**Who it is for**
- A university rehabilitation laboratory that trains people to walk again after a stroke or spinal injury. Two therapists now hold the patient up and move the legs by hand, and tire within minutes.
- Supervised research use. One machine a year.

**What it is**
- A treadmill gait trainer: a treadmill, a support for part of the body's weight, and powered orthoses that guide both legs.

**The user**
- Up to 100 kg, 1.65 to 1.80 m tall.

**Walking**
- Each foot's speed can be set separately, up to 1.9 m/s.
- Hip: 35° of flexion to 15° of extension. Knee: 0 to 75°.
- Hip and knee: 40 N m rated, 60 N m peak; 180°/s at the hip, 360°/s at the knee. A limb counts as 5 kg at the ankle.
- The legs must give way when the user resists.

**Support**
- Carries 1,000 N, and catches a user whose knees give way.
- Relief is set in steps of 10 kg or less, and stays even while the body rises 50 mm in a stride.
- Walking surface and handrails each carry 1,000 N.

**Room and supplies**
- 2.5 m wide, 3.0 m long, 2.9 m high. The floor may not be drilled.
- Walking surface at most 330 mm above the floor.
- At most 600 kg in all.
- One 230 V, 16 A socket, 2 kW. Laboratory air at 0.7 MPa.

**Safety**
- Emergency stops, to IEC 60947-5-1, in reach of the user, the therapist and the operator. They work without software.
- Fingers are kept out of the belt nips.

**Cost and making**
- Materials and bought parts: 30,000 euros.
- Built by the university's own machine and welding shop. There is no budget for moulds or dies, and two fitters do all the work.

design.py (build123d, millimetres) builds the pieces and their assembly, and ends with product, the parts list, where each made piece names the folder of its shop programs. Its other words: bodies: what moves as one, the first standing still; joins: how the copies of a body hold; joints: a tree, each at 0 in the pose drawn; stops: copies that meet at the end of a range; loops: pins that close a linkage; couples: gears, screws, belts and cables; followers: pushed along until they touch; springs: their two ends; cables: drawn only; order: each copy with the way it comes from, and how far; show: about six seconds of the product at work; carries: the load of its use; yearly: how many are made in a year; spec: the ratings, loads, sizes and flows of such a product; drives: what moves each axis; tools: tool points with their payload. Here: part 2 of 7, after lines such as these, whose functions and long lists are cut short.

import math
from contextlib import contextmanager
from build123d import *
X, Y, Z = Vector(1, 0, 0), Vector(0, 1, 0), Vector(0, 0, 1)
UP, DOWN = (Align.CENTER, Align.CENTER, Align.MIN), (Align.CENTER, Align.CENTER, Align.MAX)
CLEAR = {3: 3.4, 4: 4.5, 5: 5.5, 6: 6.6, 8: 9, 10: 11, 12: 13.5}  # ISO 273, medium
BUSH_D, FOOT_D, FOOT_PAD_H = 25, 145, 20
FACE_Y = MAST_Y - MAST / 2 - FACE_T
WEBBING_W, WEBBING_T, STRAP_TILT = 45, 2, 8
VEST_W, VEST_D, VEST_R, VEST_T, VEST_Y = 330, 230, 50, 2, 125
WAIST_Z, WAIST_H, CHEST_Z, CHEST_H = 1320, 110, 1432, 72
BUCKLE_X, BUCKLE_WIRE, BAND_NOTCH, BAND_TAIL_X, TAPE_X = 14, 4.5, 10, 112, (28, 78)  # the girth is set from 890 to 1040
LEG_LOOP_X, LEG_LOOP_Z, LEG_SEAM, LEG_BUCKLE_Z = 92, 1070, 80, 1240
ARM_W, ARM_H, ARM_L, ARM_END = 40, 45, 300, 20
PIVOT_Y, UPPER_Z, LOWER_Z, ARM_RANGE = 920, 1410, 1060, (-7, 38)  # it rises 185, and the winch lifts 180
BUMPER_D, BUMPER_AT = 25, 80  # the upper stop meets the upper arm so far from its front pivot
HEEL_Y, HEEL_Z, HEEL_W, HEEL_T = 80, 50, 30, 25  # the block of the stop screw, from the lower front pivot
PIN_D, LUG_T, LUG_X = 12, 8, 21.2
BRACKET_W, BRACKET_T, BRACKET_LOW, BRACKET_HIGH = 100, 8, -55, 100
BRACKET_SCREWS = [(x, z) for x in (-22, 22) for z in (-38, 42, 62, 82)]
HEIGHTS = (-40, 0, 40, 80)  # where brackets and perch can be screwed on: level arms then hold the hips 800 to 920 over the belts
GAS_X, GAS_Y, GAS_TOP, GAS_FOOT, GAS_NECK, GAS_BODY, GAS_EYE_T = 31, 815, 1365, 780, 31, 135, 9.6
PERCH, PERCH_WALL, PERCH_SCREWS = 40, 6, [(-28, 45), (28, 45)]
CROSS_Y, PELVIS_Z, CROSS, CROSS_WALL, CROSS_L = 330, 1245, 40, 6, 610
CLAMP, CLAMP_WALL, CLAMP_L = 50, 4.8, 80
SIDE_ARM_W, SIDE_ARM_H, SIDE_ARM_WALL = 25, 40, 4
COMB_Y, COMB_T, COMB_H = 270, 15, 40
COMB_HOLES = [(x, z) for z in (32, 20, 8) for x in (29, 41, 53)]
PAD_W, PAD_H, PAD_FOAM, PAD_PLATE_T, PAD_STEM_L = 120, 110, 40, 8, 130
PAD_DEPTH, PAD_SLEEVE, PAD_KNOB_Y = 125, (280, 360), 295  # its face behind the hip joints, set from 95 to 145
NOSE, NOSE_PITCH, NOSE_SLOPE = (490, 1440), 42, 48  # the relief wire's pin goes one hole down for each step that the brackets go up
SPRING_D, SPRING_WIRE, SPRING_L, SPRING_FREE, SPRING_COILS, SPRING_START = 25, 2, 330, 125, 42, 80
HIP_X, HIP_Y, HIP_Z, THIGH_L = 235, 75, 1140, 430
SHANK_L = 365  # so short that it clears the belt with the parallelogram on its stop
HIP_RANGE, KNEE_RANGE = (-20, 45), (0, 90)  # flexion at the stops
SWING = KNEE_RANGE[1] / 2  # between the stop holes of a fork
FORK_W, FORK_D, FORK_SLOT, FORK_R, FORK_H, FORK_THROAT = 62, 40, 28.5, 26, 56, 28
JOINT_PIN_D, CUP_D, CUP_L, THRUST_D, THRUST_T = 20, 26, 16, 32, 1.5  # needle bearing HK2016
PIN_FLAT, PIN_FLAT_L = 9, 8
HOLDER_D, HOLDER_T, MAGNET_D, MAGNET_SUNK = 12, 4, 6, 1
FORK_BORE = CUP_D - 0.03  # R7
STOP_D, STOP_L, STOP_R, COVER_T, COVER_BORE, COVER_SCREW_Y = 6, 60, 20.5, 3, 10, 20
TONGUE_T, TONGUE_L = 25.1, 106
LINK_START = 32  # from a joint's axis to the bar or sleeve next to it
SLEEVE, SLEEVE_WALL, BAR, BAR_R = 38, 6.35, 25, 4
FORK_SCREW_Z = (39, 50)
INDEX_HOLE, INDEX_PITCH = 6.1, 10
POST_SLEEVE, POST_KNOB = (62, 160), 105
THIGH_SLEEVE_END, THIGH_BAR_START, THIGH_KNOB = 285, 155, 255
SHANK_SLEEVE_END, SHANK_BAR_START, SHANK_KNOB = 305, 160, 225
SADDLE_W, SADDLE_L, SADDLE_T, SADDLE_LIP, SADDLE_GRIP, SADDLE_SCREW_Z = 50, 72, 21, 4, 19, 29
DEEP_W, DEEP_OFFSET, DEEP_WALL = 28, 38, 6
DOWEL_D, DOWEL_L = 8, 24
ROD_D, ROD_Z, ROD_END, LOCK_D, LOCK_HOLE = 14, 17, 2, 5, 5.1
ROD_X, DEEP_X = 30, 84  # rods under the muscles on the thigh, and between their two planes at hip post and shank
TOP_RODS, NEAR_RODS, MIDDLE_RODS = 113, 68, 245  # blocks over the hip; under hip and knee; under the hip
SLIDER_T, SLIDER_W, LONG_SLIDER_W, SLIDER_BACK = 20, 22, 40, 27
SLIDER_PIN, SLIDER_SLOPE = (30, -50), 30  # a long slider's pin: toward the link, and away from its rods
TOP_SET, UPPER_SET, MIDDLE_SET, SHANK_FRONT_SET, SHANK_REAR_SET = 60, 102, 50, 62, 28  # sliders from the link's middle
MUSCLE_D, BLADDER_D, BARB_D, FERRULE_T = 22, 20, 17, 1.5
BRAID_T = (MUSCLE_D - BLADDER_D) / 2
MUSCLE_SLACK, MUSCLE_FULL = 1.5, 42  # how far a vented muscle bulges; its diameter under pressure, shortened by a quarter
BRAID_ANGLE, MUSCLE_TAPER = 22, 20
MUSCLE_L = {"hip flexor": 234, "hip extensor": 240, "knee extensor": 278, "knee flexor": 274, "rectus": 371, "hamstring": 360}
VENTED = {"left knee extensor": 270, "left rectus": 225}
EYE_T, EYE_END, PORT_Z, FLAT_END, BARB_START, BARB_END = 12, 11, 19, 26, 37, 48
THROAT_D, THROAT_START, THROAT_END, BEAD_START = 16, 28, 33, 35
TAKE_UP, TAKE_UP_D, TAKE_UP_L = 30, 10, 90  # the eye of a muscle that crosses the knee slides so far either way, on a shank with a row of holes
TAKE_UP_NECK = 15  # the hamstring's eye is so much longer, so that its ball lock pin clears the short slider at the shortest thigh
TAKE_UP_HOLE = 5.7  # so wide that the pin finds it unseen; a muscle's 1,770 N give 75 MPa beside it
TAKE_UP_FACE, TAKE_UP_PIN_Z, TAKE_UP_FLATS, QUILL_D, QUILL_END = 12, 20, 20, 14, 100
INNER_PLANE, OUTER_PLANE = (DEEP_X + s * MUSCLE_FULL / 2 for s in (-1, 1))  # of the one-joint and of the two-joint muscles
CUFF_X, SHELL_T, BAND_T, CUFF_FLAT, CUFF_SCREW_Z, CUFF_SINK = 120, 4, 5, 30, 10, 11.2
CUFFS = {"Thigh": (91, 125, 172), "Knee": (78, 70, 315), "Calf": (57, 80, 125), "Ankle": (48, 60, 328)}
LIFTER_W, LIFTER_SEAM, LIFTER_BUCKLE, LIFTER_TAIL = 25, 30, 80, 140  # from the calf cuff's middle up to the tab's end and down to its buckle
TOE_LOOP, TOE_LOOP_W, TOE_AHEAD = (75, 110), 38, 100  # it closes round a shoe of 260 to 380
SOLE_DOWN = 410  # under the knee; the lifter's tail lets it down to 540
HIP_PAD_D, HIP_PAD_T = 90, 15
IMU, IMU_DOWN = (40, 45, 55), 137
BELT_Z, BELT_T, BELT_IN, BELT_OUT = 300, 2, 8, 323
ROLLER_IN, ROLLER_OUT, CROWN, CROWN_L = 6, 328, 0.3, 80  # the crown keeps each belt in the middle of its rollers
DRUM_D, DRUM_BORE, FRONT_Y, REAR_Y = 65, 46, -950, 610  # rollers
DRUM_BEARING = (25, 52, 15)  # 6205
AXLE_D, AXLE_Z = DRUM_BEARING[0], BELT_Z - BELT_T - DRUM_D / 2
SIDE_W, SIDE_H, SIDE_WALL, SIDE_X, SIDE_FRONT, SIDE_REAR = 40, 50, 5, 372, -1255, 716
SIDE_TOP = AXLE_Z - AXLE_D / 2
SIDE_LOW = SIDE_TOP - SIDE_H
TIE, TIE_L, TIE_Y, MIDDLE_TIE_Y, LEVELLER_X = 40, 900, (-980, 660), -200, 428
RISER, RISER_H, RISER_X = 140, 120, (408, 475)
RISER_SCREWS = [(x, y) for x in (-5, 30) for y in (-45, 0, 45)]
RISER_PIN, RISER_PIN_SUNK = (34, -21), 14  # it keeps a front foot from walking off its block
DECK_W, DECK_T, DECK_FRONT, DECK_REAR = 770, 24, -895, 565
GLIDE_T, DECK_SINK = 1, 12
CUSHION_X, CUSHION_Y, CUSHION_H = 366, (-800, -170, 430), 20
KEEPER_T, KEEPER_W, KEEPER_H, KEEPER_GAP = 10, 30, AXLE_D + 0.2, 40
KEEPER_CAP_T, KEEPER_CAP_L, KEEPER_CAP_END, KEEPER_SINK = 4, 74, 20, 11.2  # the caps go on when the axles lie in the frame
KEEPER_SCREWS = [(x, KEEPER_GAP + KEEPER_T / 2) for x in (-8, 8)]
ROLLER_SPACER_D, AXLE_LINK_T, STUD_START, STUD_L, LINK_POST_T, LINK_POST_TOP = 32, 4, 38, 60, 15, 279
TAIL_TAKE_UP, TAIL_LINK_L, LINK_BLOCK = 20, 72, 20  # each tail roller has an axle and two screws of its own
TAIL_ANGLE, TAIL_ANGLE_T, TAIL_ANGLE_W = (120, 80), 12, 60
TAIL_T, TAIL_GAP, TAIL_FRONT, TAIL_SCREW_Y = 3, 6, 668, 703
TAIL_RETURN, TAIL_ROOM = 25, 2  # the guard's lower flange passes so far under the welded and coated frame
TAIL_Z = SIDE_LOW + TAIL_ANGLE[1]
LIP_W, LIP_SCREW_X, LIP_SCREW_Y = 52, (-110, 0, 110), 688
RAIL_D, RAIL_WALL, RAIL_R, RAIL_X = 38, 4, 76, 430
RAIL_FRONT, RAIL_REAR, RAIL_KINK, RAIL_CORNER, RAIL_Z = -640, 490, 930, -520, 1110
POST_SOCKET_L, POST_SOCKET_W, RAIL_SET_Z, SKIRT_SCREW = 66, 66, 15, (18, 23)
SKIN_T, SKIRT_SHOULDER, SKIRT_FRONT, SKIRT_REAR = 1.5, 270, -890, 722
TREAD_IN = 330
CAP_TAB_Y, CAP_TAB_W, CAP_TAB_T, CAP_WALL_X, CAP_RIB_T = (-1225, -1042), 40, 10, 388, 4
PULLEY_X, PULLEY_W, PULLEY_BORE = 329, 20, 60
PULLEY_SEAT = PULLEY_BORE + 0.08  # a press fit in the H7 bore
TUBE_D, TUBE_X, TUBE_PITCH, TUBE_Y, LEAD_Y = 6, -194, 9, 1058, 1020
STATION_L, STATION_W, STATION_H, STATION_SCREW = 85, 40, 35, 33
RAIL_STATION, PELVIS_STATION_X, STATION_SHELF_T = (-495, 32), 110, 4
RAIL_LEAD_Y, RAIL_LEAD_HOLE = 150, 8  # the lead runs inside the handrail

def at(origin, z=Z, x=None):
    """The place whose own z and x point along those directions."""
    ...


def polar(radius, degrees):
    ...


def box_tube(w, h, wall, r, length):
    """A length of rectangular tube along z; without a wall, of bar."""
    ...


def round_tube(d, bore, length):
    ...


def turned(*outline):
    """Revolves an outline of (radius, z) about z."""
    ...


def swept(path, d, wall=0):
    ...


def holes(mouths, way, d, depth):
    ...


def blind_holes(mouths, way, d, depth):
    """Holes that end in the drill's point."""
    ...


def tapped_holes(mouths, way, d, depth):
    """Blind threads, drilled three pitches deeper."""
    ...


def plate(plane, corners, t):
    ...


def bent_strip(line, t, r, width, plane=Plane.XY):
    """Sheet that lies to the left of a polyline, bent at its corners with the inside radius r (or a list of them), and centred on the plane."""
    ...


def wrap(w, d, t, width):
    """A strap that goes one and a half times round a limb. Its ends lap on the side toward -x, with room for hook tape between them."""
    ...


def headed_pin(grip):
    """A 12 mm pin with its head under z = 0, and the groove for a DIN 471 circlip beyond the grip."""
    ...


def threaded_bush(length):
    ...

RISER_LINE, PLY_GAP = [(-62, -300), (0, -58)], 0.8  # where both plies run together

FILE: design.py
def vest_band(height):
    """Each end is narrowed, runs round a bar of the buckle, and is laid back on hook tape."""
    front, back, turn = -VEST_D / 2, VEST_D / 2, BUCKLE_X - BUCKLE_WIRE / 2
    half = [(BAND_TAIL_X, front - BUCKLE_WIRE), (turn, front - BUCKLE_WIRE), (turn, front), (VEST_W / 2, front), (VEST_W / 2, back)]
    radii = [BUCKLE_WIRE / 2 - 0.1] * 2 + [VEST_R - VEST_T] * 2
    with BuildPart() as belt:
        bent_strip(half + [(-x, y) for x, y in half[::-1]], VEST_T, radii + radii[::-1], height)
        for s in (-1, 1):
            with BuildSketch(Plane.XY.offset(s * height / 2)):
                with Locations((0, front)):
                    Rectangle(2 * (BUCKLE_X + BAND_NOTCH), 4 * VEST_T)
                with Locations((0, front - BUCKLE_WIRE / 2)):
                    Rectangle(VEST_W, 4 * VEST_T, align=(Align.CENTER, Align.MAX))
            extrude(amount=-s * BAND_NOTCH, mode=Mode.SUBTRACT)
    return belt.part


def make_chest_band():
    return vest_band(CHEST_H)


def make_waist_band():
    return vest_band(WAIST_H)


def make_leg_loop():
    """It is sewn on at the back; its free end comes up at the front, through a cam buckle."""
    back, low = VEST_D / 2 - VEST_T, LEG_LOOP_Z - WAIST_Z
    front = -back - WEBBING_T - PLY_GAP
    with BuildPart() as strap:
        bent_strip([(front, -5), (front, low), (back, low), (back, LEG_SEAM)], WEBBING_T, 40, WEBBING_W, Plane.YZ)
    return strap.part


def make_leg_tab():  # carries that buckle; its turn round the buckle's bar is not drawn
    with BuildPart() as tab:
        Box(WEBBING_W, WAIST_Z + LEG_SEAM - LEG_BUCKLE_Z + 20, WEBBING_T, align=(Align.CENTER, Align.MAX, Align.MAX))
    return tab.part


# ---------------------------------------------------------------- Parallelogram and pelvis frame

def make_arm_bracket():
    with BuildPart() as bracket:
        with BuildSketch():
            with Locations((0, (BRACKET_LOW + BRACKET_HIGH) / 2)):
                RectangleRounded(BRACKET_W, BRACKET_HIGH - BRACKET_LOW, 3)
        extrude(amount=BRACKET_T)
        holes(BRACKET_SCREWS, Z, CLEAR[8], BRACKET_T)
    return bracket.part


def make_arm_lug():
    with BuildPart() as lug:
        with BuildSketch():
            Rectangle(FACE_Y - BRACKET_T - PIVOT_Y, ARM_H, align=(Align.MIN, Align.CENTER))
            Circle(ARM_H / 2)
        extrude(amount=LUG_T)
        Hole(PIN_D / 2 + 0.05)
    return lug.part


def parallel_arm():
    box_tube(ARM_W, ARM_H, 0, 2, ARM_L + 2 * ARM_END)
    holes([(ARM_W / 2, 0, ARM_END + z) for z in (0, ARM_L)], -X, 14, ARM_W)


def make_lower_arm():
    with BuildPart() as arm:
        parallel_arm()
    return arm.part


def make_upper_arm():
    with BuildPart() as arm:
        parallel_arm()
        tapped_holes([(0, -ARM_H / 2, ARM_END + PIVOT_Y - GAS_Y + z) for z in (-18, 18)], Y, 8, 16)
    return arm.part


def make_pivot_pin():
    with BuildPart() as pin:
        headed_pin(2 * (LUG_X + LUG_T) + 0.1)
    return pin.part


def make_relief_spring():  # its coils are drawn as a tube, without the two loops
    with BuildPart() as spring:
        round_tube(SPRING_D, SPRING_D - 2 * SPRING_WIRE, SPRING_L)
    return spring.part


def make_gas_spring_lug():
    with BuildPart() as lug:  # a length of 40 x 40 x 6 angle
        plate(Plane.XY, [(0, 0), (40, 0), (40, 6), (6, 6), (6, 40), (0, 40)], 60)
        holes([(GAS_X - 5, 0, 30 + z) for z in (-18, 18)], Y, CLEAR[8], 6)
        holes([(0, UPPER_Z - ARM_H / 2 - GAS_TOP, 30)], X, 6, 6)
    return lug.part


def make_perch_plate():
    with BuildPart() as part:
        with BuildSketch():
            with Locations((0, 15)):
                RectangleRounded(BRACKET_W, 90, 3)
        extrude(amount=BRACKET_T)
        holes(PERCH_SCREWS, Z, CLEAR[8], BRACKET_T)
    return part.part


def make_perch():
    reach = FACE_Y - BRACKET_T - GAS_Y
    with BuildPart() as perch:
        plate(Plane.XY, [(0, 0), (PERCH, 0), (PERCH, PERCH_WALL), (PERCH_WALL, PERCH_WALL), (PERCH_WALL, PERCH), (0, PERCH)], reach + 80)
        holes([(0, 20, reach)], X, 6, PERCH_WALL)
    return perch.part


NOSE_HOLES = {up: Vector(NOSE) - polar(k * NOSE_PITCH, NOSE_SLOPE) for k, up in enumerate(HEIGHTS)}
BUMPER = Vector(PIVOT_Y - ARM_L, UPPER_Z) + Vector(BUMPER_AT, -(ARM_H + BUMPER_D) / 2).rotate(Axis.Z, -ARM_RANGE[1])


def make_pelvis_plate():
    y, top, low, origin = PIVOT_Y - ARM_L - CROSS_Y, UPPER_Z - PELVIS_Z, LOWER_Z - PELVIS_Z, Vector(CROSS_Y, PELVIS_Z)
    nose, bumper = Vector(NOSE) - origin, BUMPER - origin
    rear, block = y + HEEL_Y + HEEL_W, low + HEEL_Z
    heel = [(rear, block - 10), (rear, block + HEEL_T + 10), (y + 25, block + HEEL_T + 35)]
    lobe = [(y + 25, bumper.Y - 40), bumper + (18, -16), bumper + (18, 16), (y + 25, bumper.Y + 40)]
    with BuildPart() as part:
        with BuildSketch() as outline:
            Polygon((-12, -45), (y - 30, low - 25), (y + 25, low - 25), *heel, *lobe, (y + 25, top + 30), nose + (-15, 22), (-12, 45), align=None)
            Polygon((50, 0), (y - 28, low + 45), (y - 28, top - 22), (nose.X + 10, top - 10), align=None, mode=Mode.SUBTRACT)
            fillet(outline.vertices(), 15)
            Rectangle(CROSS + 0.2, CROSS + 0.2, mode=Mode.SUBTRACT)
        extrude(amount=LUG_T)
        holes([(y, top), (y, low), bumper, *[hole - origin for hole in NOSE_HOLES.values()]], Z, PIN_D + 0.1, LUG_T)
    return part.part


def make_arm_bumper():
    with BuildPart() as bumper:
        round_tube(BUMPER_D, PIN_D, 2 * LUG_X - 0.4)
    return bumper.part


def make_heel_block():
    with BuildPart() as block:
        Box(HEEL_W, HEEL_T, 2 * LUG_X, align=(Align.CENTER, Align.MIN, Align.CENTER))
        holes([(0, 0)], Y, 12, HEEL_T)
    return block.part


def make_pelvis_bar():
    with BuildPart() as bar:
        box_tube(CROSS, CROSS, CROSS_WALL, 2, CROSS_L)
        holes([(0, CROSS / 2, CROSS_L / 2 + s * (HIP_X + k * INDEX_PITCH)) for s in (-1, 1) for k in range(-2, 4)], -Y, 6, CROSS_WALL)
        holes([(0, CROSS / 2, CROSS_L / 2 + PELVIS_STATION_X + s * STATION_SCREW) for s in (-1, 1)], -Y, 4, CROSS_WALL)
    return bar.part


def make_width_clamp():
    with BuildPart() as clamp:
        box_tube(CLAMP, CLAMP, CLAMP_WALL, 2, CLAMP_L)
        holes([(0, CLAMP / 2, CLAMP_L / 2)], -Y, CLEAR[6], CLAMP_WALL)
    return clamp.part


def make_side_arm():
    start = HIP_Y + SLEEVE / 2
    with BuildPart() as arm:
        box_tube(SIDE_ARM_W, SIDE_ARM_H, SIDE_ARM_WALL, 2, CROSS_Y - CLAMP / 2 - start)
        holes([(x, SIDE_ARM_H / 2, COMB_Y - start) for x in (-6, 6)], -Y, 4, SIDE_ARM_WALL)
    return arm.part


def make_tube_comb():
    with BuildPart() as comb:
        with BuildSketch():
            with Locations((25, COMB_H / 2)):
                RectangleRounded(74, COMB_H, 3)
        extrude(amount=COMB_T)
        holes(COMB_HOLES, Z, TUBE_D + 1, COMB_T)
        holes([(x, COMB_H, COMB_T / 2) for x in (-6, 6)], -Y, CLEAR[4], COMB_H)
    return comb.part


PAD_STEM_Y = HIP_Y + PAD_DEPTH + PAD_FOAM + PAD_PLATE_T


def make_pad_sleeve():
    with BuildPart() as sleeve:
        box_tube(SLEEVE, SLEEVE, SLEEVE_WALL, 2, PAD_SLEEVE[1] - PAD_SLEEVE[0])
        holes([(SLEEVE / 2, 0, PAD_KNOB_Y - PAD_SLEEVE[0])], -X, INDEX_HOLE, SLEEVE)
    return sleeve.part


def make_pad_stem():
    with BuildPart() as stem:
        box_tube(BAR, BAR, 0, BAR_R, PAD_STEM_L)
        holes([(BAR / 2, 0, PAD_KNOB_Y - PAD_STEM_Y + k * INDEX_PITCH) for k in range(-2, 4)], -X, 6, BAR)
    return stem.part


def make_pad_plate():
    with BuildPart() as part:
        box_tube(PAD_W, PAD_H, 0, 20, PAD_PLATE_T)
    return part.part


def make_back_pad():  # closed-cell foam with a skin
    with BuildPart() as pad:
        box_tube(PAD_W, PAD_H, 0, 20, PAD_FOAM)
    return pad.part


# ---------------------------------------------------------------- Legs

def make_joint_fork():
    half = FORK_W / 2
    with BuildPart() as fork:
        with BuildSketch(Plane.YZ) as outline:
            Circle(FORK_R)
            Rectangle(FORK_D, FORK_H, align=(Align.CENTER, Align.MIN))
            fillet(outline.vertices().filter_by_position(Axis.Y, 1, FORK_R), 12)
        extrude(amount=half, both=True)
        with Locations((0, 0, FORK_THROAT)):
            Box(FORK_SLOT, 3 * FORK_R, 3 * FORK_R, align=DOWN, mode=Mode.SUBTRACT)
        with BuildSketch(Plane.XY.offset(LINK_START)):
            RectangleRounded(BAR + 0.2, BAR + 0.2, BAR_R)
        extrude(amount=FORK_H, mode=Mode.SUBTRACT)
        chamfer(fork.faces().sort_by(Axis.Z)[-1].inner_wires()[0].edges(), 0.5)
        holes([(half, 0, 0)], -X, FORK_BORE, FORK_W)
        chamfer([e for e in fork.edges().filter_by(GeomType.CIRCLE) if e.is_closed and abs(e.arc_center.X) > half - 1], 0.5)
        holes([(half, *polar(STOP_R, 90 + k * SWING)) for k in (-1, 0, 1)], -X, STOP_D, FORK_W)  # for the hip's stop, and either knee's
        holes([(half, s * COVER_SCREW_Y, 0) for s in (-1, 1)], -X, 4, FORK_W)
        holes([(half, 0, z) for z in FORK_SCREW_Z], -X, CLEAR[5], half)
    return fork.part


def tongue(low, high, screws, dowel):
    """The stop pin meets the flanks of its notch at these angles from the top. screws, dowel: their places under the block."""
    half, swing = TONGUE_T / 2, (high - low) / 2
    apex = -STOP_D / 2 / math.sin(math.radians(swing))
    with BuildSketch(mode=Mode.PRIVATE) as notch:
        Polygon((0, apex), *[Vector(0, apex) + polar(3 * FORK_R, 90 + s * swing) for s in (-1, 1)], align=None)
        Circle(STOP_R - STOP_D / 2 - 0.4, mode=Mode.SUBTRACT)
        fillet(notch.vertices().group_by(Axis.Y)[0], 3.2)
    with BuildSketch(Plane.YZ) as outline:
        Circle(FORK_R)
        Rectangle(TONGUE_T, TONGUE_L, align=(Align.CENTER, Align.MAX))
        fillet(outline.vertices().filter_by_position(Axis.Y, -FORK_R, -1), 6)
        chamfer(outline.vertices().group_by(Axis.Y)[0], 1)
        add(notch.sketch, rotation=low + swing, mode=Mode.SUBTRACT)
    extrude(outline.sketch, amount=half, both=True)
    holes([(half, 0, 0)], -X, JOINT_PIN_D, TONGUE_T)
    chamfer([e for e in edges().filter_by(GeomType.CIRCLE) if e.is_closed], 0.5)
    holes([(0, FORK_R + 1, 0)], -Y, 5, FORK_R)  # for the set screw on the pin
    holes([(half, 0, k * SADDLE_SCREW_Z - NEAR_RODS) for k in screws], -X, 6, TONGUE_T)
    holes([(half, 0, dowel * SADDLE_SCREW_Z - NEAR_RODS)], -X, DOWEL_D, TONGUE_T)


def make_hip_tongue():
    with BuildPart() as part:
        tongue(*HIP_RANGE, (-1, 1), 0)
    return part.part


def make_joint_tongue():  # of the knee
    with BuildPart() as part:
        tongue(-SWING, SWING, (-1, 0), -0.5)
    return part.part


JOINT_PIN_END = FORK_W / 2 - 0.2


def make_joint_pin(allowance=0):
    end, r, pocket = JOINT_PIN_END, JOINT_PIN_D / 2 - 0.005 + allowance, HOLDER_D / 2 + 0.05
    with BuildPart() as pin:
        turned((0, -end), (r - 0.5, -end), (r, 0.5 - end), (r, end - 0.5), (r - 0.5, end), (pocket, end), (pocket, end - HOLDER_T), (0, end - HOLDER_T))
        with Locations((PIN_FLAT, 0)):  # the set screw bears on this flat, and so fixes the sensor's zero
            Box(r, JOINT_PIN_D, PIN_FLAT_L, align=(Align.MIN, Align.CENTER, Align.CENTER), mode=Mode.SUBTRACT)
    return pin.part


def make_magnet_holder():
    with BuildPart() as holder:
        Cylinder(HOLDER_D / 2, HOLDER_T, align=DOWN)
        holes([(0, 0)], -Z, MAGNET_D + 0.1, MAGNET_SUNK)
    return holder.part


def make_thrust_washer():
    with BuildPart() as washer:
        round_tube(THRUST_D, JOINT_PIN_D + 0.3, THRUST_T)
    return washer.part


def make_bearing_cover():
    with BuildPart() as cover:
        round_tube(2 * FORK_R, COVER_BORE, COVER_T)
        holes([(s * COVER_SCREW_Y, 0) for s in (-1, 1)], Z, CLEAR[4], COVER_T)
    return cover.part


def cuff_screws(cuff):
    return [CUFFS[cuff][2] + s * CUFF_SCREW_Z for s in (-1, 1)]


def link_sleeve(end, knob, cuff, block_screws):
    """The outer half of a link, standing on its lower end. Distances count down from the joint."""
    half = SLEEVE / 2
    box_tube(SLEEVE, SLEEVE, SLEEVE_WALL, 2, end - LINK_START)
    holes([(0, half, end - knob)], -Y, INDEX_HOLE, SLEEVE)
    holes([(0, half, end - down) for down in range(45, knob - 15, INDEX_PITCH)], -Y, 6.5, SLEEVE)  # sight holes
    holes([(half, 0, end - NEAR_RODS + k * SADDLE_SCREW_Z) for k in block_screws], -X, CLEAR[6], SLEEVE_WALL)
    holes([(half, 0, end - NEAR_RODS + sum(block_screws) * SADDLE_SCREW_Z / 2)], -X, DOWEL_D, SLEEVE)
    holes([(-half, 0, end - down) for down in cuff_screws(cuff)], X, 5, SLEEVE_WALL)


def make_thigh_sleeve():
    with BuildPart() as sleeve:
        link_sleeve(THIGH_SLEEVE_END, THIGH_KNOB, "Thigh", (-1, 1))
        holes([(SLEEVE / 2, 0, THIGH_SLEEVE_END - MIDDLE_RODS + s * SADDLE_SCREW_Z) for s in (-1, 1)], -X, 6, SLEEVE_WALL)
        holes([(SLEEVE / 2, 0, THIGH_SLEEVE_END - MIDDLE_RODS)], -X, DOWEL_D, SLEEVE)
    return sleeve.part


def make_shank_sleeve():
    with BuildPart() as sleeve:
        link_sleeve(SHANK_SLEEVE_END, SHANK_KNOB, "Calf", (-1, 0))
        holes([(SLEEVE / 2, 0, SHANK_SLEEVE_END - IMU_DOWN + s * CUFF_SCREW_Z) for s in (-1, 1)], -X, 5, SLEEVE_WALL)
    return sleeve.part


def make_post_sleeve():
    low, high = POST_SLEEVE
    with BuildPart() as sleeve:
        box_tube(SLEEVE, SLEEVE, SLEEVE_WALL, 2, high - low)
        holes([(0, SLEEVE / 2, POST_KNOB - low)], -Y, INDEX_HOLE, SLEEVE)
        holes([(0, SLEEVE / 2, high - low - k * INDEX_PITCH) for k in (1, 2)], -Y, 6.5, SLEEVE)
        holes([(SLEEVE / 2, 0, TOP_RODS - low + k * SADDLE_SCREW_Z) for k in (0, 1)], -X, CLEAR[6], SLEEVE_WALL)
        holes([(SLEEVE / 2, 0, TOP_RODS - low + SADDLE_SCREW_Z / 2)], -X, DOWEL_D, SLEEVE)
    return sleeve.part


def link_bar(length, index_holes, threads):
    with BuildPart() as bar:
        box_tube(BAR, BAR, 0, BAR_R, length)
        holes([(0, BAR / 2, z) for z in index_holes], -Y, 6, BAR)
        holes([(BAR / 2, 0, z) for z in threads], -X, 5, BAR)
    return bar.part


def make_post_bar():
    block = TOP_RODS - LINK_START
    with BuildPart() as bar:
        add(link_bar(POST_SLEEVE[1] - 2 - LINK_START, [POST_KNOB - LINK_START], [z - LINK_START for z in FORK_SCREW_Z]))
        holes([(BAR / 2, 0, block + k * SADDLE_SCREW_Z) for k in (0, 1)], -X, 6, BAR)
        holes([(BAR / 2, 0, block + SADDLE_SCREW_Z / 2)], -X, DOWEL_D, BAR)
    return bar.part


def make_thigh_bar():
    end, cuff = THIGH_L - LINK_START, cuff_screws("Knee")
    cuff.append(cuff[-1] + 2 * CUFF_SCREW_Z)  # for a short thigh the cuff goes one hole down
    rows = [end - down for down in range(THIGH_KNOB - 30, end - 30, INDEX_PITCH) if not cuff[0] - 10 < down < cuff[-1] + 10]
    return link_bar(end - THIGH_BAR_START, rows, [z - LINK_START for z in FORK_SCREW_Z] + [end - down for down in cuff])


def make_shank_bar():
    rows = [SHANK_L - down for down in range(SHANK_KNOB - 50, SHANK_L - 5, INDEX_PITCH) if abs(down - CUFFS["Ankle"][2]) > 20]
    return link_bar(SHANK_L - SHANK_BAR_START, rows, [SHANK_L - down for down in cuff_screws("Ankle")])


def saddle(t, screws):
    """A block on z = 0 whose lips straddle a sleeve, so that its screws carry no twist."""
    with Locations((0, 0, -SADDLE_LIP)):
        Box(SADDLE_W, SADDLE_L, t + SADDLE_LIP, align=UP)
        Box(SLEEVE + 0.2, SADDLE_L, SADDLE_LIP, align=UP, mode=Mode.SUBTRACT)
    holes([(0, k * SADDLE_SCREW_Z, t) for k in screws], -Z, CLEAR[6], t)
    holes([(0, sum(screws) * SADDLE_SCREW_Z / 2, t)], -Z, DOWEL_D, t)


def make_rod_block():
    with BuildPart() as block:
        saddle(SADDLE_T, (-1, 1))
        fillet(block.edges().filter_by(Axis.Z).group_by(lambda e: e.length)[-1], 3)
        holes([(0, s * SADDLE_SCREW_Z, SADDLE_T) for s in (-1, 1)], -Z, 11, SADDLE_T - SADDLE_GRIP)
        holes([(SADDLE_W / 2, s * ROD_Z, ROD_X - SLEEVE / 2) for s in (-1, 1)], -X, ROD_D + 0.05, SADDLE_W)
        holes([(0, s * ROD_Z, SADDLE_T) for s in (-1, 1)], -Z, LOCK_HOLE, SADDLE_T)
    return block.part


def make_deep_block():
    """Its arm leans toward the joint, along +y, and passes between the one-joint muscles."""
    low, high = DEEP_X - (SLEEVE + SLIDER_T) / 2, DEEP_X + (ROD_D - SLEEVE) / 2 + DEEP_WALL
    near, far = (DEEP_OFFSET + s * (ROD_Z + ROD_D / 2 + DEEP_WALL) for s in (-1, 1))
    with BuildPart() as block:
        saddle(SADDLE_GRIP, (-1, 0))
        with BuildSketch(Plane.YZ) as arm:
            Polygon((near, 0), (SADDLE_L / 2, 0), (SADDLE_L / 2, SADDLE_GRIP + 6), (far, low), (far, high), (near, high), align=None)
            fillet(arm.vertices().sort_by_distance((SADDLE_L / 2, SADDLE_GRIP + 6))[0], 11)
            fillet(arm.vertices().sort_by_distance((far, high))[0], 3)
        extrude(amount=DEEP_W / 2, both=True)
        holes([(DEEP_W / 2, DEEP_OFFSET + s * ROD_Z, DEEP_X - SLEEVE / 2) for s in (-1, 1)], -X, ROD_D + 0.05, DEEP_W)
        blind_holes([(0, DEEP_OFFSET + s * ROD_Z, high) for s in (-1, 1)], -Z, LOCK_HOLE, ROD_D + 2 * DEEP_WALL)
    return block.part


def slider(outline, width, pin):
    extrude(outline, amount=SLIDER_T / 2, both=True)
    holes([(*pin, SLIDER_T / 2)], -Z, PIN_D, SLIDER_T)
    holes([(-width / 2, s * ROD_Z, 0) for s in (-1, 1)], X, ROD_D + 0.05, width)


def make_long_slider():
    """Two muscles bend it with up to 120 N m across the nearer rod's bore, where it is locked: 75 MPa in its two webs."""
    half, boss, pin = LONG_SLIDER_W / 2, SLIDER_W / 2, Vector(SLIDER_PIN)
    foot, throat = pin + polar(boss, -90 - SLIDER_SLOPE), (half, pin.Y + boss)
    heel = (-half, foot.Y + (foot.X + half) * math.tan(math.radians(SLIDER_SLOPE)))
    with BuildPart() as part:
        with BuildSketch() as outline:
            Polygon((half, SLIDER_BACK), (-half, SLIDER_BACK), heel, foot, pin + Y * boss, throat, align=None)
            fillet(outline.vertices().group_by(Axis.Y)[-1], 3)
            fillet([outline.vertices().sort_by_distance(corner)[0] for corner in (heel, throat)], 7)
            with Locations(pin):
                Circle(boss)
        slider(outline.sketch, LONG_SLIDER_W, SLIDER_PIN)
        holes([(0, -ROD_Z, SLIDER_T / 2)], -Z, LOCK_HOLE, SLIDER_T)
    return part.part


def make_short_slider():
    with BuildPart() as part:
        with BuildSketch() as outline:
            RectangleRounded(SLIDER_W, 2 * SLIDER_BACK, 3)
        slider(outline.sketch, SLIDER_W, (0, 0))
        holes([(0, SLIDER_BACK, 0)], -Y, LOCK_HOLE, SLIDER_BACK)
    return part.part


def anchor_rod(long=(), short=()):
    """long, short: the places of such sliders. It is tapped only in the middle of its block, at z = 0, and of each slider.
    Where the muscles' pull bends it, in the block and in a long slider, the thread lies in the neutral plane."""
    ends = [z + math.copysign(width / 2 + ROD_END, z) for row, width in ((long, LONG_SLIDER_W), (short, SLIDER_W)) for z in row]
    with BuildPart() as rod:
        with Locations((0, 0, min(ends))):
            Cylinder(ROD_D / 2, max(ends) - min(ends), align=UP)
        chamfer(rod.edges().filter_by(GeomType.CIRCLE), 0.5)
        for z, way in [(z, X) for z in (0, *long)] + [(z, Y) for z in short]:
            holes([way * (ROD_D / 2 + 1) + Z * z], -way, LOCK_D, ROD_D + 2)
    return rod.part


def make_long_rod():
    return anchor_rod(short=(-UPPER_SET, UPPER_SET))


def make_short_rod():
    return anchor_rod(long=(-TOP_SET, TOP_SET))


def make_thigh_rod():
    return anchor_rod(long=(-MIDDLE_SET, MIDDLE_SET))


def make_shank_rod():
    return anchor_rod(long=[SHANK_FRONT_SET], short=[-SHANK_REAR_SET])


# anchor pins: x of the head's face and of the circlip
ANCHORS = {"Inner anchor": (INNER_PLANE + EYE_T / 2 + 0.1, ROD_X - SLIDER_T / 2 - 0.1), "Double anchor": (OUTER_PLANE + EYE_T / 2 + 0.1, INNER_PLANE - EYE_T / 2 - 0.1)}


def make_inner_anchor():
    head, clip = ANCHORS["Inner anchor"]
    with BuildPart() as pin:
        headed_pin(head - clip)
    return pin.part


def make_double_anchor():
    head, clip = ANCHORS["Double anchor"]
    with BuildPart() as pin:
        headed_pin(head - clip)
    return pin.part


def make_eye_spacer():
    with BuildPart() as spacer:
        round_tube(16, PIN_D + 0.1, INNER_PLANE - ROD_X - (EYE_T + SLIDER_T) / 2 - 0.1)
    return spacer.part


def make_plane_spacer():
    with BuildPart() as spacer:
        round_tube(16, PIN_D + 0.1, (MUSCLE_FULL - EYE_T - SLIDER_T) / 2 - 0.1)
    return spacer.part


def barb():
    """The outline of a connector from its body on: the ring's land, the throat and bead that hold the braid, and the grooved seat that seals the rubber."""
    r, throat, bead = BARB_D / 2, THROAT_D / 2, BLADDER_D / 2
    land = [(MUSCLE_D / 2, FLAT_END), (throat + BRAID_T, FLAT_END), (throat + BRAID_T, THROAT_START)]
    grooves = [p for z in (BARB_START + 2, BARB_START + 6) for p in ((r, z), (r - 0.8, z), (r - 0.8, z + 2), (r, z + 2))]
    return [*land, (throat, THROAT_START), (throat, THROAT_END), (bead, BEAD_START), (bead, BARB_START), (r, BARB_START), *grooves, (r, BARB_END - 1), (r - 1, BARB_END)]


def connector_blank():
    """A muscle's end: the eye lies at the origin, and the barb points along z."""
    r = MUSCLE_D / 2
    with BuildPart() as blank:
        turned((0, -EYE_END), (r - 5, -EYE_END), (r, 5 - EYE_END), *barb(), (0, BARB_END))
    return blank.part


def flats(across):
    with Locations(*[(s * (across / 2 + 5), 0, FLAT_END) for s in (-1, 1)]):
        Box(10, 2 * MUSCLE_D, 2 * FLAT_END, align=DOWN, mode=Mode.SUBTRACT)


def connector():
    add(connector_blank())
    flats(EYE_T)
    holes([(EYE_T / 2, 0, 0)], -X, PIN_D + 0.05, EYE_T)


def make_take_up_connector():
    """Its eye slides in a closed quill that lies inside the rubber tube."""
    r = QUILL_D / 2
    with BuildPart() as part:
        turned((0, TAKE_UP_FACE), (MUSCLE_D / 2, TAKE_UP_FACE), *barb(), (r, BARB_END), (r, QUILL_END - 2), (r - 2, QUILL_END), (0, QUILL_END))
        flats(TAKE_UP_FLATS)
        blind_holes([Z * TAKE_UP_FACE], Z, TAKE_UP_D, TAKE_UP_L + 1 - TAKE_UP_FACE)
        holes([(TAKE_UP_FLATS / 2, 0, TAKE_UP_PIN_Z)], -X, LOCK_HOLE, TAKE_UP_FLATS)  # for a ball lock pin 5 x 20
    return part.part


def take_up_blank(neck=0):
    r, stem, end = MUSCLE_D / 2, TAKE_UP_D / 2 - 0.05, neck + TAKE_UP_L
    with BuildPart() as blank:
        turned((0, -EYE_END), (r - 5, -EYE_END), (r, 5 - EYE_END), (r, EYE_END - 5), (r - 5, EYE_END),
               (stem, EYE_END), (stem, end - 1), (stem - 1, end), (0, end))
    return blank.part


def take_up_eye(neck):
    with BuildPart() as eye:
        add(take_up_blank(neck))
        flats(EYE_T)
        holes([(EYE_T / 2, 0, 0)], -X, PIN_D + 0.05, EYE_T)
        holes([(EYE_T / 2, 0, neck + TAKE_UP_PIN_Z + z) for z in range(0, 2 * TAKE_UP + 1, INDEX_PITCH)], -X, TAKE_UP_HOLE, EYE_T)
    return eye.part


def make_take_up_eye():
    return take_up_eye(0)


def make_long_take_up_eye():
    return take_up_eye(TAKE_UP_NECK)


def make_blind_connector():
    with BuildPart() as part:
        connector()
    return part.part


def make_inlet_connector():
    with BuildPart() as part:
        connector()
        blind_holes([(0, 0, BARB_END)], -Z, 3.5, BARB_END - PORT_Z)
        tapped_holes([(-EYE_T / 2, 0, PORT_Z)], X, 5, 5.5)
    return part.part


def braid_seat(over, start=THROAT_START):
    """The outline from a connector's throat to the end of its barb, so far over the braid's inside."""
    return [(d / 2 + over, z) for d, z in ((THROAT_D, start), (THROAT_D, THROAT_END), (BLADDER_D, BEAD_START), (BLADDER_D, BARB_END))]


def make_crimp_ring():
    with BuildPart() as ring:
        turned(*braid_seat(BRAID_T + FERRULE_T, FLAT_END), *braid_seat(BRAID_T, FLAT_END)[::-1])
    return ring.part


def bow(start, end, spare):
    """Three arcs that leave the y axis at start and join it again at end, and are so much longer than the straight way."""
    length, angle = end - start + spare, 1
    for _ in range(50):
        angle = math.sin(angle) * length / (end - start)
    with BuildLine() as line:
        spot, way = (0, start), Y
        for share in (-1, 2, -1):
            arc = JernArc(spot, way, length / (4 * angle), share * math.degrees(angle))
            spot, way = arc @ 1, arc % 1
    return line.wire()


def muscle_layer(outside, inside, side, muscle):
    """Tube or braid between its connectors: swollen as far as its span is short of its length, or vented and bowed. outside, inside: its outline on a connector."""
    name, start = f"{side} {muscle}", BARB_END + MUSCLE_TAPER
    eyes, span = EYES[name], EYES[name] - 2 * BARB_END
    along, around = polar(1, BRAID_ANGLE)
    swell = MUSCLE_SLACK if name in VENTED else BLADDER_D / 2 * (math.sqrt(1 - (along * span / MUSCLE_L[muscle]) ** 2) / around - 1)
    r, bore = outside[-1][0] + swell, inside[-1][0] + swell
    outside, inside, far = [*outside, (r, start)], [*inside, (bore, start)], lambda outline: [(x, eyes - z) for x, z in outline]
    with BuildPart() as layer:
        if name in VENTED:
            turned(*outside, *inside[::-1])
            swept(Rot(0, 0, VENTED[name]) * (Plane.XZ * bow(start, eyes - QUILL_END, MUSCLE_L[muscle] - span)), 2 * r, r - bore)
            turned(*far([*outside, (r, QUILL_END), (bore, QUILL_END), *inside[::-1]]))
        else:
            turned(*outside, *far(outside[::-1] + inside), *inside[::-1])
    return layer.part


def make_bladder(side, muscle):
    return muscle_layer(*([(d / 2, BARB_START), (d / 2, BARB_END)] for d in (BLADDER_D, BARB_D)), side, muscle)


def make_braid(side, muscle):
    return muscle_layer(braid_seat(BRAID_T), braid_seat(0), side, muscle)


def cuff_shell(cuff):
    r, height, _ = CUFFS[cuff]
    out, end = r + SHELL_T, LIFTER_W / 2 + 0.5
    with BuildPart() as shell:
        bent_strip([(end, -out), (out, -out), (out, out), (end, out)], SHELL_T, r - CUFF_FLAT / 2, height - 10)
        with Locations(*[at((r, 0, s * CUFF_SCREW_Z), -X) for s in (-1, 1)]):  # the heads lie flush, under the band
            CounterSinkHole(CLEAR[5] / 2, CUFF_SINK / 2, SHELL_T, 90)
    return shell.part


def cuff_band(cuff):
    """The shortest lap, the ankle's, is 170 long and holds 680 N, or 370 round a limb that is 25 thicker; 60 N m at the knee ask 183."""
    r, height, _ = CUFFS[cuff]
    with BuildPart() as strap:
        wrap(2 * r, 2 * r, BAND_T, height)
    return strap.part

def stem_length(cuff):
    return CUFF_X - CUFFS[cuff][0] - SHELL_T - (SLEEVE if cuff in ("Thigh", "Calf") else BAR) / 2


def cuff_stem(cuff):
    with BuildPart() as stem:
        box_tube(20, 35, 0, 2, stem_length(cuff))
        holes([(0, s * CUFF_SCREW_Z) for s in (-1, 1)], Z, CLEAR[5], stem_length(cuff))
    return stem.part


def make_thigh_cuff_shell():
    return cuff_shell("Thigh")


def make_thigh_cuff_band():
    return cuff_band("Thigh")


def make_thigh_cuff_stem():
    return cuff_stem("Thigh")


def make_knee_cuff_shell():
    return cuff_shell("Knee")


def make_knee_cuff_band():
    return cuff_band("Knee")


def make_knee_cuff_stem():
    return cuff_stem("Knee")


def make_calf_cuff_shell():
    return cuff_shell("Calf")


def make_calf_cuff_band():
    return cuff_band("Calf")


def make_calf_cuff_stem():
    return cuff_stem("Calf")


def make_ankle_cuff_shell():
    return cuff_shell("Ankle")


def make_ankle_cuff_band():
    return cuff_band("Ankle")


def make_ankle_cuff_stem():
    return cuff_stem("Ankle")


def make_hip_pad():
    with BuildPart() as pad:
        Cylinder(HIP_PAD_D / 2, HIP_PAD_T, align=UP)
        holes([(s * COVER_SCREW_Y, 0) for s in (-1, 1)], Z, 12, HIP_PAD_T)  # over the cover's screws
    return pad.part


TOE_AT = Vector(0, CUFFS["Calf"][0] - TOE_AHEAD, CUFFS["Calf"][2] - SOLE_DOWN + TOE_LOOP[0] / 2)  # from the front of the calf cuff


def make_lifter_tab():  # carries the lifter's buckle; its turn round the buckle's bar is not drawn
    with BuildPart() as tab:
        Box(LIFTER_W, LIFTER_SEAM + LIFTER_BUCKLE + 20, WEBBING_T, align=(Align.CENTER, Align.MAX, Align.MIN))
    return tab.part


def make_foot_lifter():
    """Elastic webbing from the toe loop up through a cam buckle. It is drawn tight until it lifts the forefoot, with about 30 N."""
    top, shin, turn = TOE_AT.Z + TOE_LOOP[0] / 2, -WEBBING_T - PLY_GAP, Vector(-16, 30 - LIFTER_BUCKLE)
    seam = [(TOE_AT.Y + s * TOE_LOOP_W / 2, top) for s in (-1, 1)]
    with BuildPart() as strap:
        bent_strip([*seam, (shin, -30 - LIFTER_BUCKLE), (shin, turn.Y), turn, turn + polar(LIFTER_TAIL, -98)], WEBBING_T, 4, LIFTER_W, Plane.YZ)
    return strap.part


def make_toe_loop():  # unbroken under the sole; it closes over the instep
    with BuildPart() as strap:
        wrap(*TOE_LOOP, WEBBING_T, TOE_LOOP_W)
    return strap.part


def make_lifter_peg():
    with BuildPart() as peg:
        turned((0, -10), (2, -10), (2.5, -9.5), (2.5, -1.5), (1.9, -1.5), (1.9, 0), (6, 0), (6, 8), (4, 10), (4, 54), (3, 55), (0, 55))
    return peg.part


def make_sensor_cradle():
    reach, half = IMU[0] + 14, IMU[2] / 2 + 3
    with BuildPart() as cradle:
        bent_strip([(reach, half), (0, half), (0, -half), (reach, -half)], 3, 3, IMU[1], Plane.XZ)
        holes([(0, 0, s * CUFF_SCREW_Z) for s in (-1, 1)], X, CLEAR[5], 3)
        holes([(reach - IMU[0] / 2, s * 15, -half) for s in (-1, 1)], Z, CLEAR[4], 3)
        holes([(reach - 12, 0, half)], -Z, 13, 3)
    return cradle.part


# ---------------------------------------------------------------- Treadmill

def make_side_beam():
    with BuildPart() as beam:
        box_tube(SIDE_W, SIDE_H, SIDE_WALL, 6, SIDE_REAR - SIDE_FRONT)
        for d, row in ((6, CUSHION_Y), (5, CAP_TAB_Y)):  # through both walls: it is turned over for the other side
            holes([(SIDE_X - CUSHION_X, SIDE_H / 2, y - SIDE_FRONT) for y in row], -Y, d, SIDE_H)
    return beam.part


def make_foot_tie():
    with BuildPart() as tie:
        box_tube(TIE, TIE, 3, 5, TIE_L)
        holes([(0, TIE / 2, TIE_L / 2 + s * LEVELLER_X) for s in (-1, 1)], -Y, BUSH_D, TIE)
    return tie.part


def make_middle_tie():
    with BuildPart() as tie:
        box_tube(TIE, TIE / 2, 3, 5, 2 * SIDE_X + SIDE_W)
    return tie.part


def make_tie_bush():
    return threaded_bush(TIE)


def make_front_riser():
    with BuildPart() as block:
        box_tube(RISER, RISER, 0, 3, RISER_H)
        blind_holes([(*RISER_PIN, RISER_H)], -Z, DOWEL_D, RISER_PIN_SUNK + 2)
    return block.part


def make_rear_riser():
    with BuildPart() as block:
        box_tube(RISER, RISER, 0, 3, RISER_H)
        tapped_holes([(x, y, RISER_H) for x, y in RISER_SCREWS], -Z, 8, 16)
    return block.part


def make_riser_plate():
    foot = LEVELLER_X - RISER_X[1]
    with BuildPart() as part:  # its notch keeps the foot from walking off the block
        with BuildSketch():
            with Locations((-10, 0)):
                RectangleRounded(110, 120, 4)
            with Locations((foot - 20, 0)):
                SlotCenterToCenter(40, 42, mode=Mode.SUBTRACT)
        extrude(amount=6)
        holes(RISER_SCREWS, Z, CLEAR[8], 6)
    return part.part


def make_post_socket():
    outside = SIDE_X + SIDE_W / 2 + POST_SOCKET_L - RAIL_X
    with BuildPart() as socket:
        with Locations((outside - POST_SOCKET_L / 2, 0)):
            Box(POST_SOCKET_L, POST_SOCKET_W, SIDE_H)
        chamfer(socket.edges().group_by(Axis.Z)[0], SKIN_T)  # room for the cover's bend
        Hole(RAIL_D / 2 + 0.1)
        chamfer(socket.edges().filter_by(GeomType.CIRCLE).sort_by(Axis.Z)[-1], 1)
        holes([(0, 0, 0)], Y, CLEAR[8], POST_SOCKET_W)
        holes([(0, 0, 0)], X, 6, outside)
        holes([(0, 0, 0), (0, 0, RAIL_SET_Z)], -Y, 8, POST_SOCKET_W)  # for the cross bolt, and a set screw that takes up the play
        tapped_holes([(SKIRT_SCREW[0], s * SKIRT_SCREW[1], -SIDE_H / 2) for s in (-1, 1)], Z, 4, 10)
    return socket.part


def make_handrail():
    with BuildPart() as rail:
        with BuildLine(Plane.YZ) as path:
            FilletPolyline((RAIL_FRONT, 0), (RAIL_FRONT, RAIL_KINK - SIDE_LOW), (RAIL_CORNER, RAIL_Z - SIDE_LOW), (RAIL_REAR, RAIL_Z - SIDE_LOW), (RAIL_REAR, 0), radius=RAIL_R)
        swept(path.wire(), RAIL_D, RAIL_WALL)
        holes([(0, y + RAIL_D / 2 + 1, SIDE_H / 2) for y in (RAIL_FRONT, RAIL_REAR)], -Y, CLEAR[8], RAIL_D + 2)
        holes([(0, RAIL_LEAD_Y, RAIL_Z - SIDE_LOW)], -Z, RAIL_LEAD_HOLE, RAIL_D)
    return rail.part


def make_station_shelf():
    reach = -RAIL_STATION[0] - RAIL_X - RAIL_D / 2
    with BuildPart() as shelf:
        with BuildSketch() as outline:
            with Locations((0, -reach)):
                Rectangle(STATION_L, reach + STATION_W / 2, align=(Align.CENTER, Align.MIN))
            fillet(outline.vertices().group_by(Axis.Y)[-1], 6)
        extrude(amount=-STATION_SHELF_T)
        holes([(s * STATION_SCREW, 0) for s in (-1, 1)], -Z, 4, STATION_SHELF_T)
    return shelf.part


def make_axle_keeper():
    with BuildPart() as keeper:
        with Locations((0, KEEPER_GAP + KEEPER_T / 2)):
            Box(KEEPER_W, KEEPER_T, KEEPER_H, align=UP)
        holes([(0, KEEPER_GAP, AXLE_D / 2)], Y, CLEAR[8], KEEPER_T)
        tapped_holes([(*screw, KEEPER_H) for screw in KEEPER_SCREWS], -Z, 5, 10)
    return keeper.part


def make_keeper_cap():
    with BuildPart() as cap:
        with Locations((0, -KEEPER_CAP_END)):
            Box(KEEPER_W, KEEPER_CAP_L, KEEPER_CAP_T, align=(Align.CENTER, Align.MIN, Align.MAX))
        with Locations(*KEEPER_SCREWS):
            CounterSinkHole(CLEAR[5] / 2, KEEPER_SINK / 2, counter_sink_angle=90)
    return cap.part


def axle_end():
    r, end, clip = AXLE_D / 2, SIDE_X + KEEPER_W / 2 - 1, ROLLER_OUT
    return [(r, clip), (r - 0.55, clip), (r - 0.55, clip + 1.3), (r, clip + 1.3), (r, end - 1), (r - 1, end), (0, end)]  # DIN 471 groove


def make_roller_axle():
    with BuildPart() as axle:
        turned(*[(x, -z) for x, z in axle_end()[::-1]], *axle_end())
        holes([(AXLE_D / 2 + 1, 0, s * SIDE_X) for s in (-1, 1)], -X, 8, AXLE_D + 2)
    return axle.part


def make_tail_axle():
    r = AXLE_D / 2
    with BuildPart() as axle:
        turned((0, 0), (r - 2, 0), (r, 2), *axle_end())  # the weld to its link fills this chamfer
        holes([(r + 1, 0, SIDE_X)], -X, 8, AXLE_D + 2)
    return axle.part


ROLLER_L = ROLLER_OUT - ROLLER_IN
DRIVE_ROLLER_L = PULLEY_X + PULLEY_W - ROLLER_IN


def crown(allowance=0):
    """A roller's face as (radius, z), with that much left on it for grinding."""
    r, edge = DRUM_D / 2 + allowance, 0.5 + allowance
    return [(r - CROWN, edge), (r, CROWN_L), (r, ROLLER_L - CROWN_L), (r - CROWN, ROLLER_L - edge)]


def roller(outside, length):
    seat, bore, width = DRUM_BEARING[1] / 2 - 0.01, DRUM_BORE / 2, DRUM_BEARING[2]
    (first, start), (last, end) = outside[0], outside[-1]
    with BuildPart() as tube:
        turned((seat + 0.5, 0), (first - start, 0), *outside, (last - (length - end), length), (seat + 0.5, length), (seat, length - 0.5),
               (seat, ROLLER_L - width), (bore, ROLLER_L - width), (bore, width), (seat, width), (seat, 0.5))
    return tube.part


def make_drive_roller(allowance=0):
    shoulder, r, (*face, end) = PULLEY_X - ROLLER_IN, PULLEY_SEAT / 2, crown(allowance)
    return roller([*face, (end[0], shoulder), (r, shoulder), (r, DRIVE_ROLLER_L - 0.5)], DRIVE_ROLLER_L)


def make_tail_roller(allowance=0):
    return roller(crown(allowance), ROLLER_L)


def make_roller_spacer():
    with BuildPart() as spacer:
        round_tube(ROLLER_SPACER_D, AXLE_D + 0.2, 2 * ROLLER_IN)
    return spacer.part


def make_tail_spacer():
    with BuildPart() as spacer:
        round_tube(ROLLER_SPACER_D, AXLE_D + 0.2, ROLLER_IN - AXLE_LINK_T)
    return spacer.part


def make_axle_link():
    """Rides on the spacer between the drive rollers, and holds the middle of their axle against the pull of the belts."""
    with BuildPart() as link:
        with BuildSketch():
            Circle(ROLLER_SPACER_D / 2 + 7)
            Rectangle(STUD_START + 8, 24, align=(Align.MIN, Align.CENTER))
            Circle(ROLLER_SPACER_D / 2 + 0.2, mode=Mode.SUBTRACT)
            with Locations((STUD_START, 0)):
                Rectangle(8, 8, align=(Align.MIN, Align.CENTER), mode=Mode.SUBTRACT)
        extrude(amount=AXLE_LINK_T / 2, both=True)
    return link.part


def make_link_post():
    foot = SIDE_LOW - TIE
    with BuildPart() as post:
        with BuildSketch():
            Rectangle(TIE, LINK_POST_TOP - foot, align=(Align.CENTER, Align.MIN))
            with Locations((0, LINK_POST_TOP - foot)):
                SlotCenterToCenter(2 * (LINK_POST_TOP - AXLE_Z), CLEAR[8], rotation=90, mode=Mode.SUBTRACT)
        extrude(amount=LINK_POST_T)
    return post.part


def make_tail_link():
    """Carries a tail axle's inner end, and slides on the tail angle."""
    low, top = SIDE_LOW + TAIL_ANGLE_T - AXLE_Z, TAIL_Z - 1 - AXLE_Z
    with BuildPart() as link:
        with BuildSketch() as outline:
            Polygon((-20, low), (TAIL_LINK_L, low), (TAIL_LINK_L, top), (-20, top), align=None)
            fillet(outline.vertices().sort_by_distance((TAIL_LINK_L, low))[0], 15)  # clears the angle's root
            Circle(AXLE_D / 2 + 0.1, mode=Mode.SUBTRACT)
        extrude(amount=AXLE_LINK_T / 2, both=True)
    return link.part


def make_link_block():
    with BuildPart() as block:
        Box(LINK_BLOCK, LINK_BLOCK, LINK_BLOCK, align=UP)
        Hole(4)
    return block.part


def make_tail_angle():
    (long, short), t = TAIL_ANGLE, TAIL_ANGLE_T
    with BuildPart() as angle:
        plate(Plane.XY.offset(-TAIL_ANGLE_W / 2), [(0, 0), (long, 0), (long, t), (t, t), (t, short), (0, short)], TAIL_ANGLE_W)
        holes([(0, AXLE_Z - SIDE_LOW, s * LINK_SCREW_X) for s in (-1, 1)], X, CLEAR[8], t)
    return angle.part


def make_guard_rest():  # the key reaches the outer tracking screw through it
    with BuildPart() as rest:
        box_tube(TAIL_Z - SIDE_TOP, TAIL_Z - SIDE_TOP, 3, 5, SIDE_REAR - TAIL_FRONT)
        holes([(0, (SIDE_TOP - TAIL_Z) / 2, TAIL_SCREW_Y - TAIL_FRONT)], Y, 5, 3)
    return rest.part


LINK_SCREW_X = AXLE_LINK_T + LINK_BLOCK / 2
LIP_Y = REAR_Y + math.sqrt((DRUM_D / 2 + BELT_T + TAIL_GAP) ** 2 - (TAIL_Z + TAIL_T - AXLE_Z) ** 2)
LIP_SCREWS = [(s * TREAD_IN / 2 + x, LIP_SCREW_Y) for s in (-1, 1) for x in LIP_SCREW_X]


def make_tail_guard():
    """The step at the treadmill's end. It lies on the tail angle, is screwed to the two rests, and its ears reach forward under the tread strips."""
    back, low = SKIRT_REAR - TAIL_T, SIDE_LOW - TAIL_ROOM
    with BuildPart() as guard:
        bent_strip([(DECK_REAR + 5, TAIL_Z), (back, TAIL_Z), (back, low), (back - TAIL_RETURN, low)], TAIL_T, TAIL_T, DECK_W - 2, Plane.YZ)
        with Locations((0, TAIL_FRONT, TAIL_Z)):
            Box(2 * TREAD_IN + 4, TAIL_FRONT - DECK_REAR, TAIL_T, align=(Align.CENTER, Align.MAX, Align.MIN), mode=Mode.SUBTRACT)
        holes([(s * SIDE_X, TAIL_SCREW_Y, TAIL_Z) for s in (-1, 1)], Z, CLEAR[5], TAIL_T)
        holes([(*screw, TAIL_Z) for screw in LIP_SCREWS], Z, 4, TAIL_T)
        holes([(s * SIDE_X, back, AXLE_Z) for s in (-1, 1)], Y, 9, TAIL_T)  # the key reaches the tracking screws through these
        holes([(s * LINK_SCREW_X, back, AXLE_Z) for s in (-1, 1)], Y, 15, TAIL_T)
    return guard.part


def make_guard_lip():
    """Follows its belt in slots, and so keeps the gap too narrow for a finger."""
    with BuildPart() as lip:
        with BuildSketch():
            with Locations((0, LIP_W / 2)):
                RectangleRounded(TREAD_IN - 2, LIP_W, 3)
            with Locations(*[(x, LIP_SCREW_Y - LIP_Y - TAIL_TAKE_UP / 2) for x in LIP_SCREW_X]):
                SlotCenterToCenter(TAIL_TAKE_UP, CLEAR[4], rotation=90, mode=Mode.SUBTRACT)
        extrude(amount=TAIL_T)
    return lip.part


TREAD_X, TREAD_PAD_T = (TREAD_IN + DECK_W / 2) / 2, BELT_Z - BELT_T - TAIL_Z - TAIL_T


def make_tread_pad():  # carries a tread strip behind the deck, and gives as the deck's cushions do
    with BuildPart() as pad:
        Box(DECK_W / 2 - TREAD_IN - 5, SIDE_REAR - DECK_REAR - 6, TREAD_PAD_T, align=(Align.CENTER, Align.MAX, Align.CENTER))
        with Locations((SIDE_X - TREAD_X, TAIL_SCREW_Y - SIDE_REAR)):  # round the guard's screw; the pad is turned over for the other side
            Hole(6)
    return pad.part


CUSHIONS = [(s * CUSHION_X, y) for s in (-1, 1) for y in CUSHION_Y]


def deck_board(t):
    with BuildSketch() as outline:
        with Locations((0, (DECK_FRONT + DECK_REAR) / 2)):
            RectangleRounded(DECK_W, DECK_REAR - DECK_FRONT, 5)
    extrude(outline.sketch, amount=-t)


def make_deck():
    with BuildPart() as deck:
        deck_board(DECK_T)
        with Locations(*CUSHIONS):
            CounterSinkHole(CLEAR[6] / 2, DECK_SINK / 2, counter_sink_angle=90)
    return deck.part


def make_glide_sheet():  # waxed phenolic: the belts slide on it with a friction of 0.2
    with BuildPart() as sheet:
        deck_board(GLIDE_T)
        holes(CUSHIONS, -Z, 15, GLIDE_T)
    return sheet.part
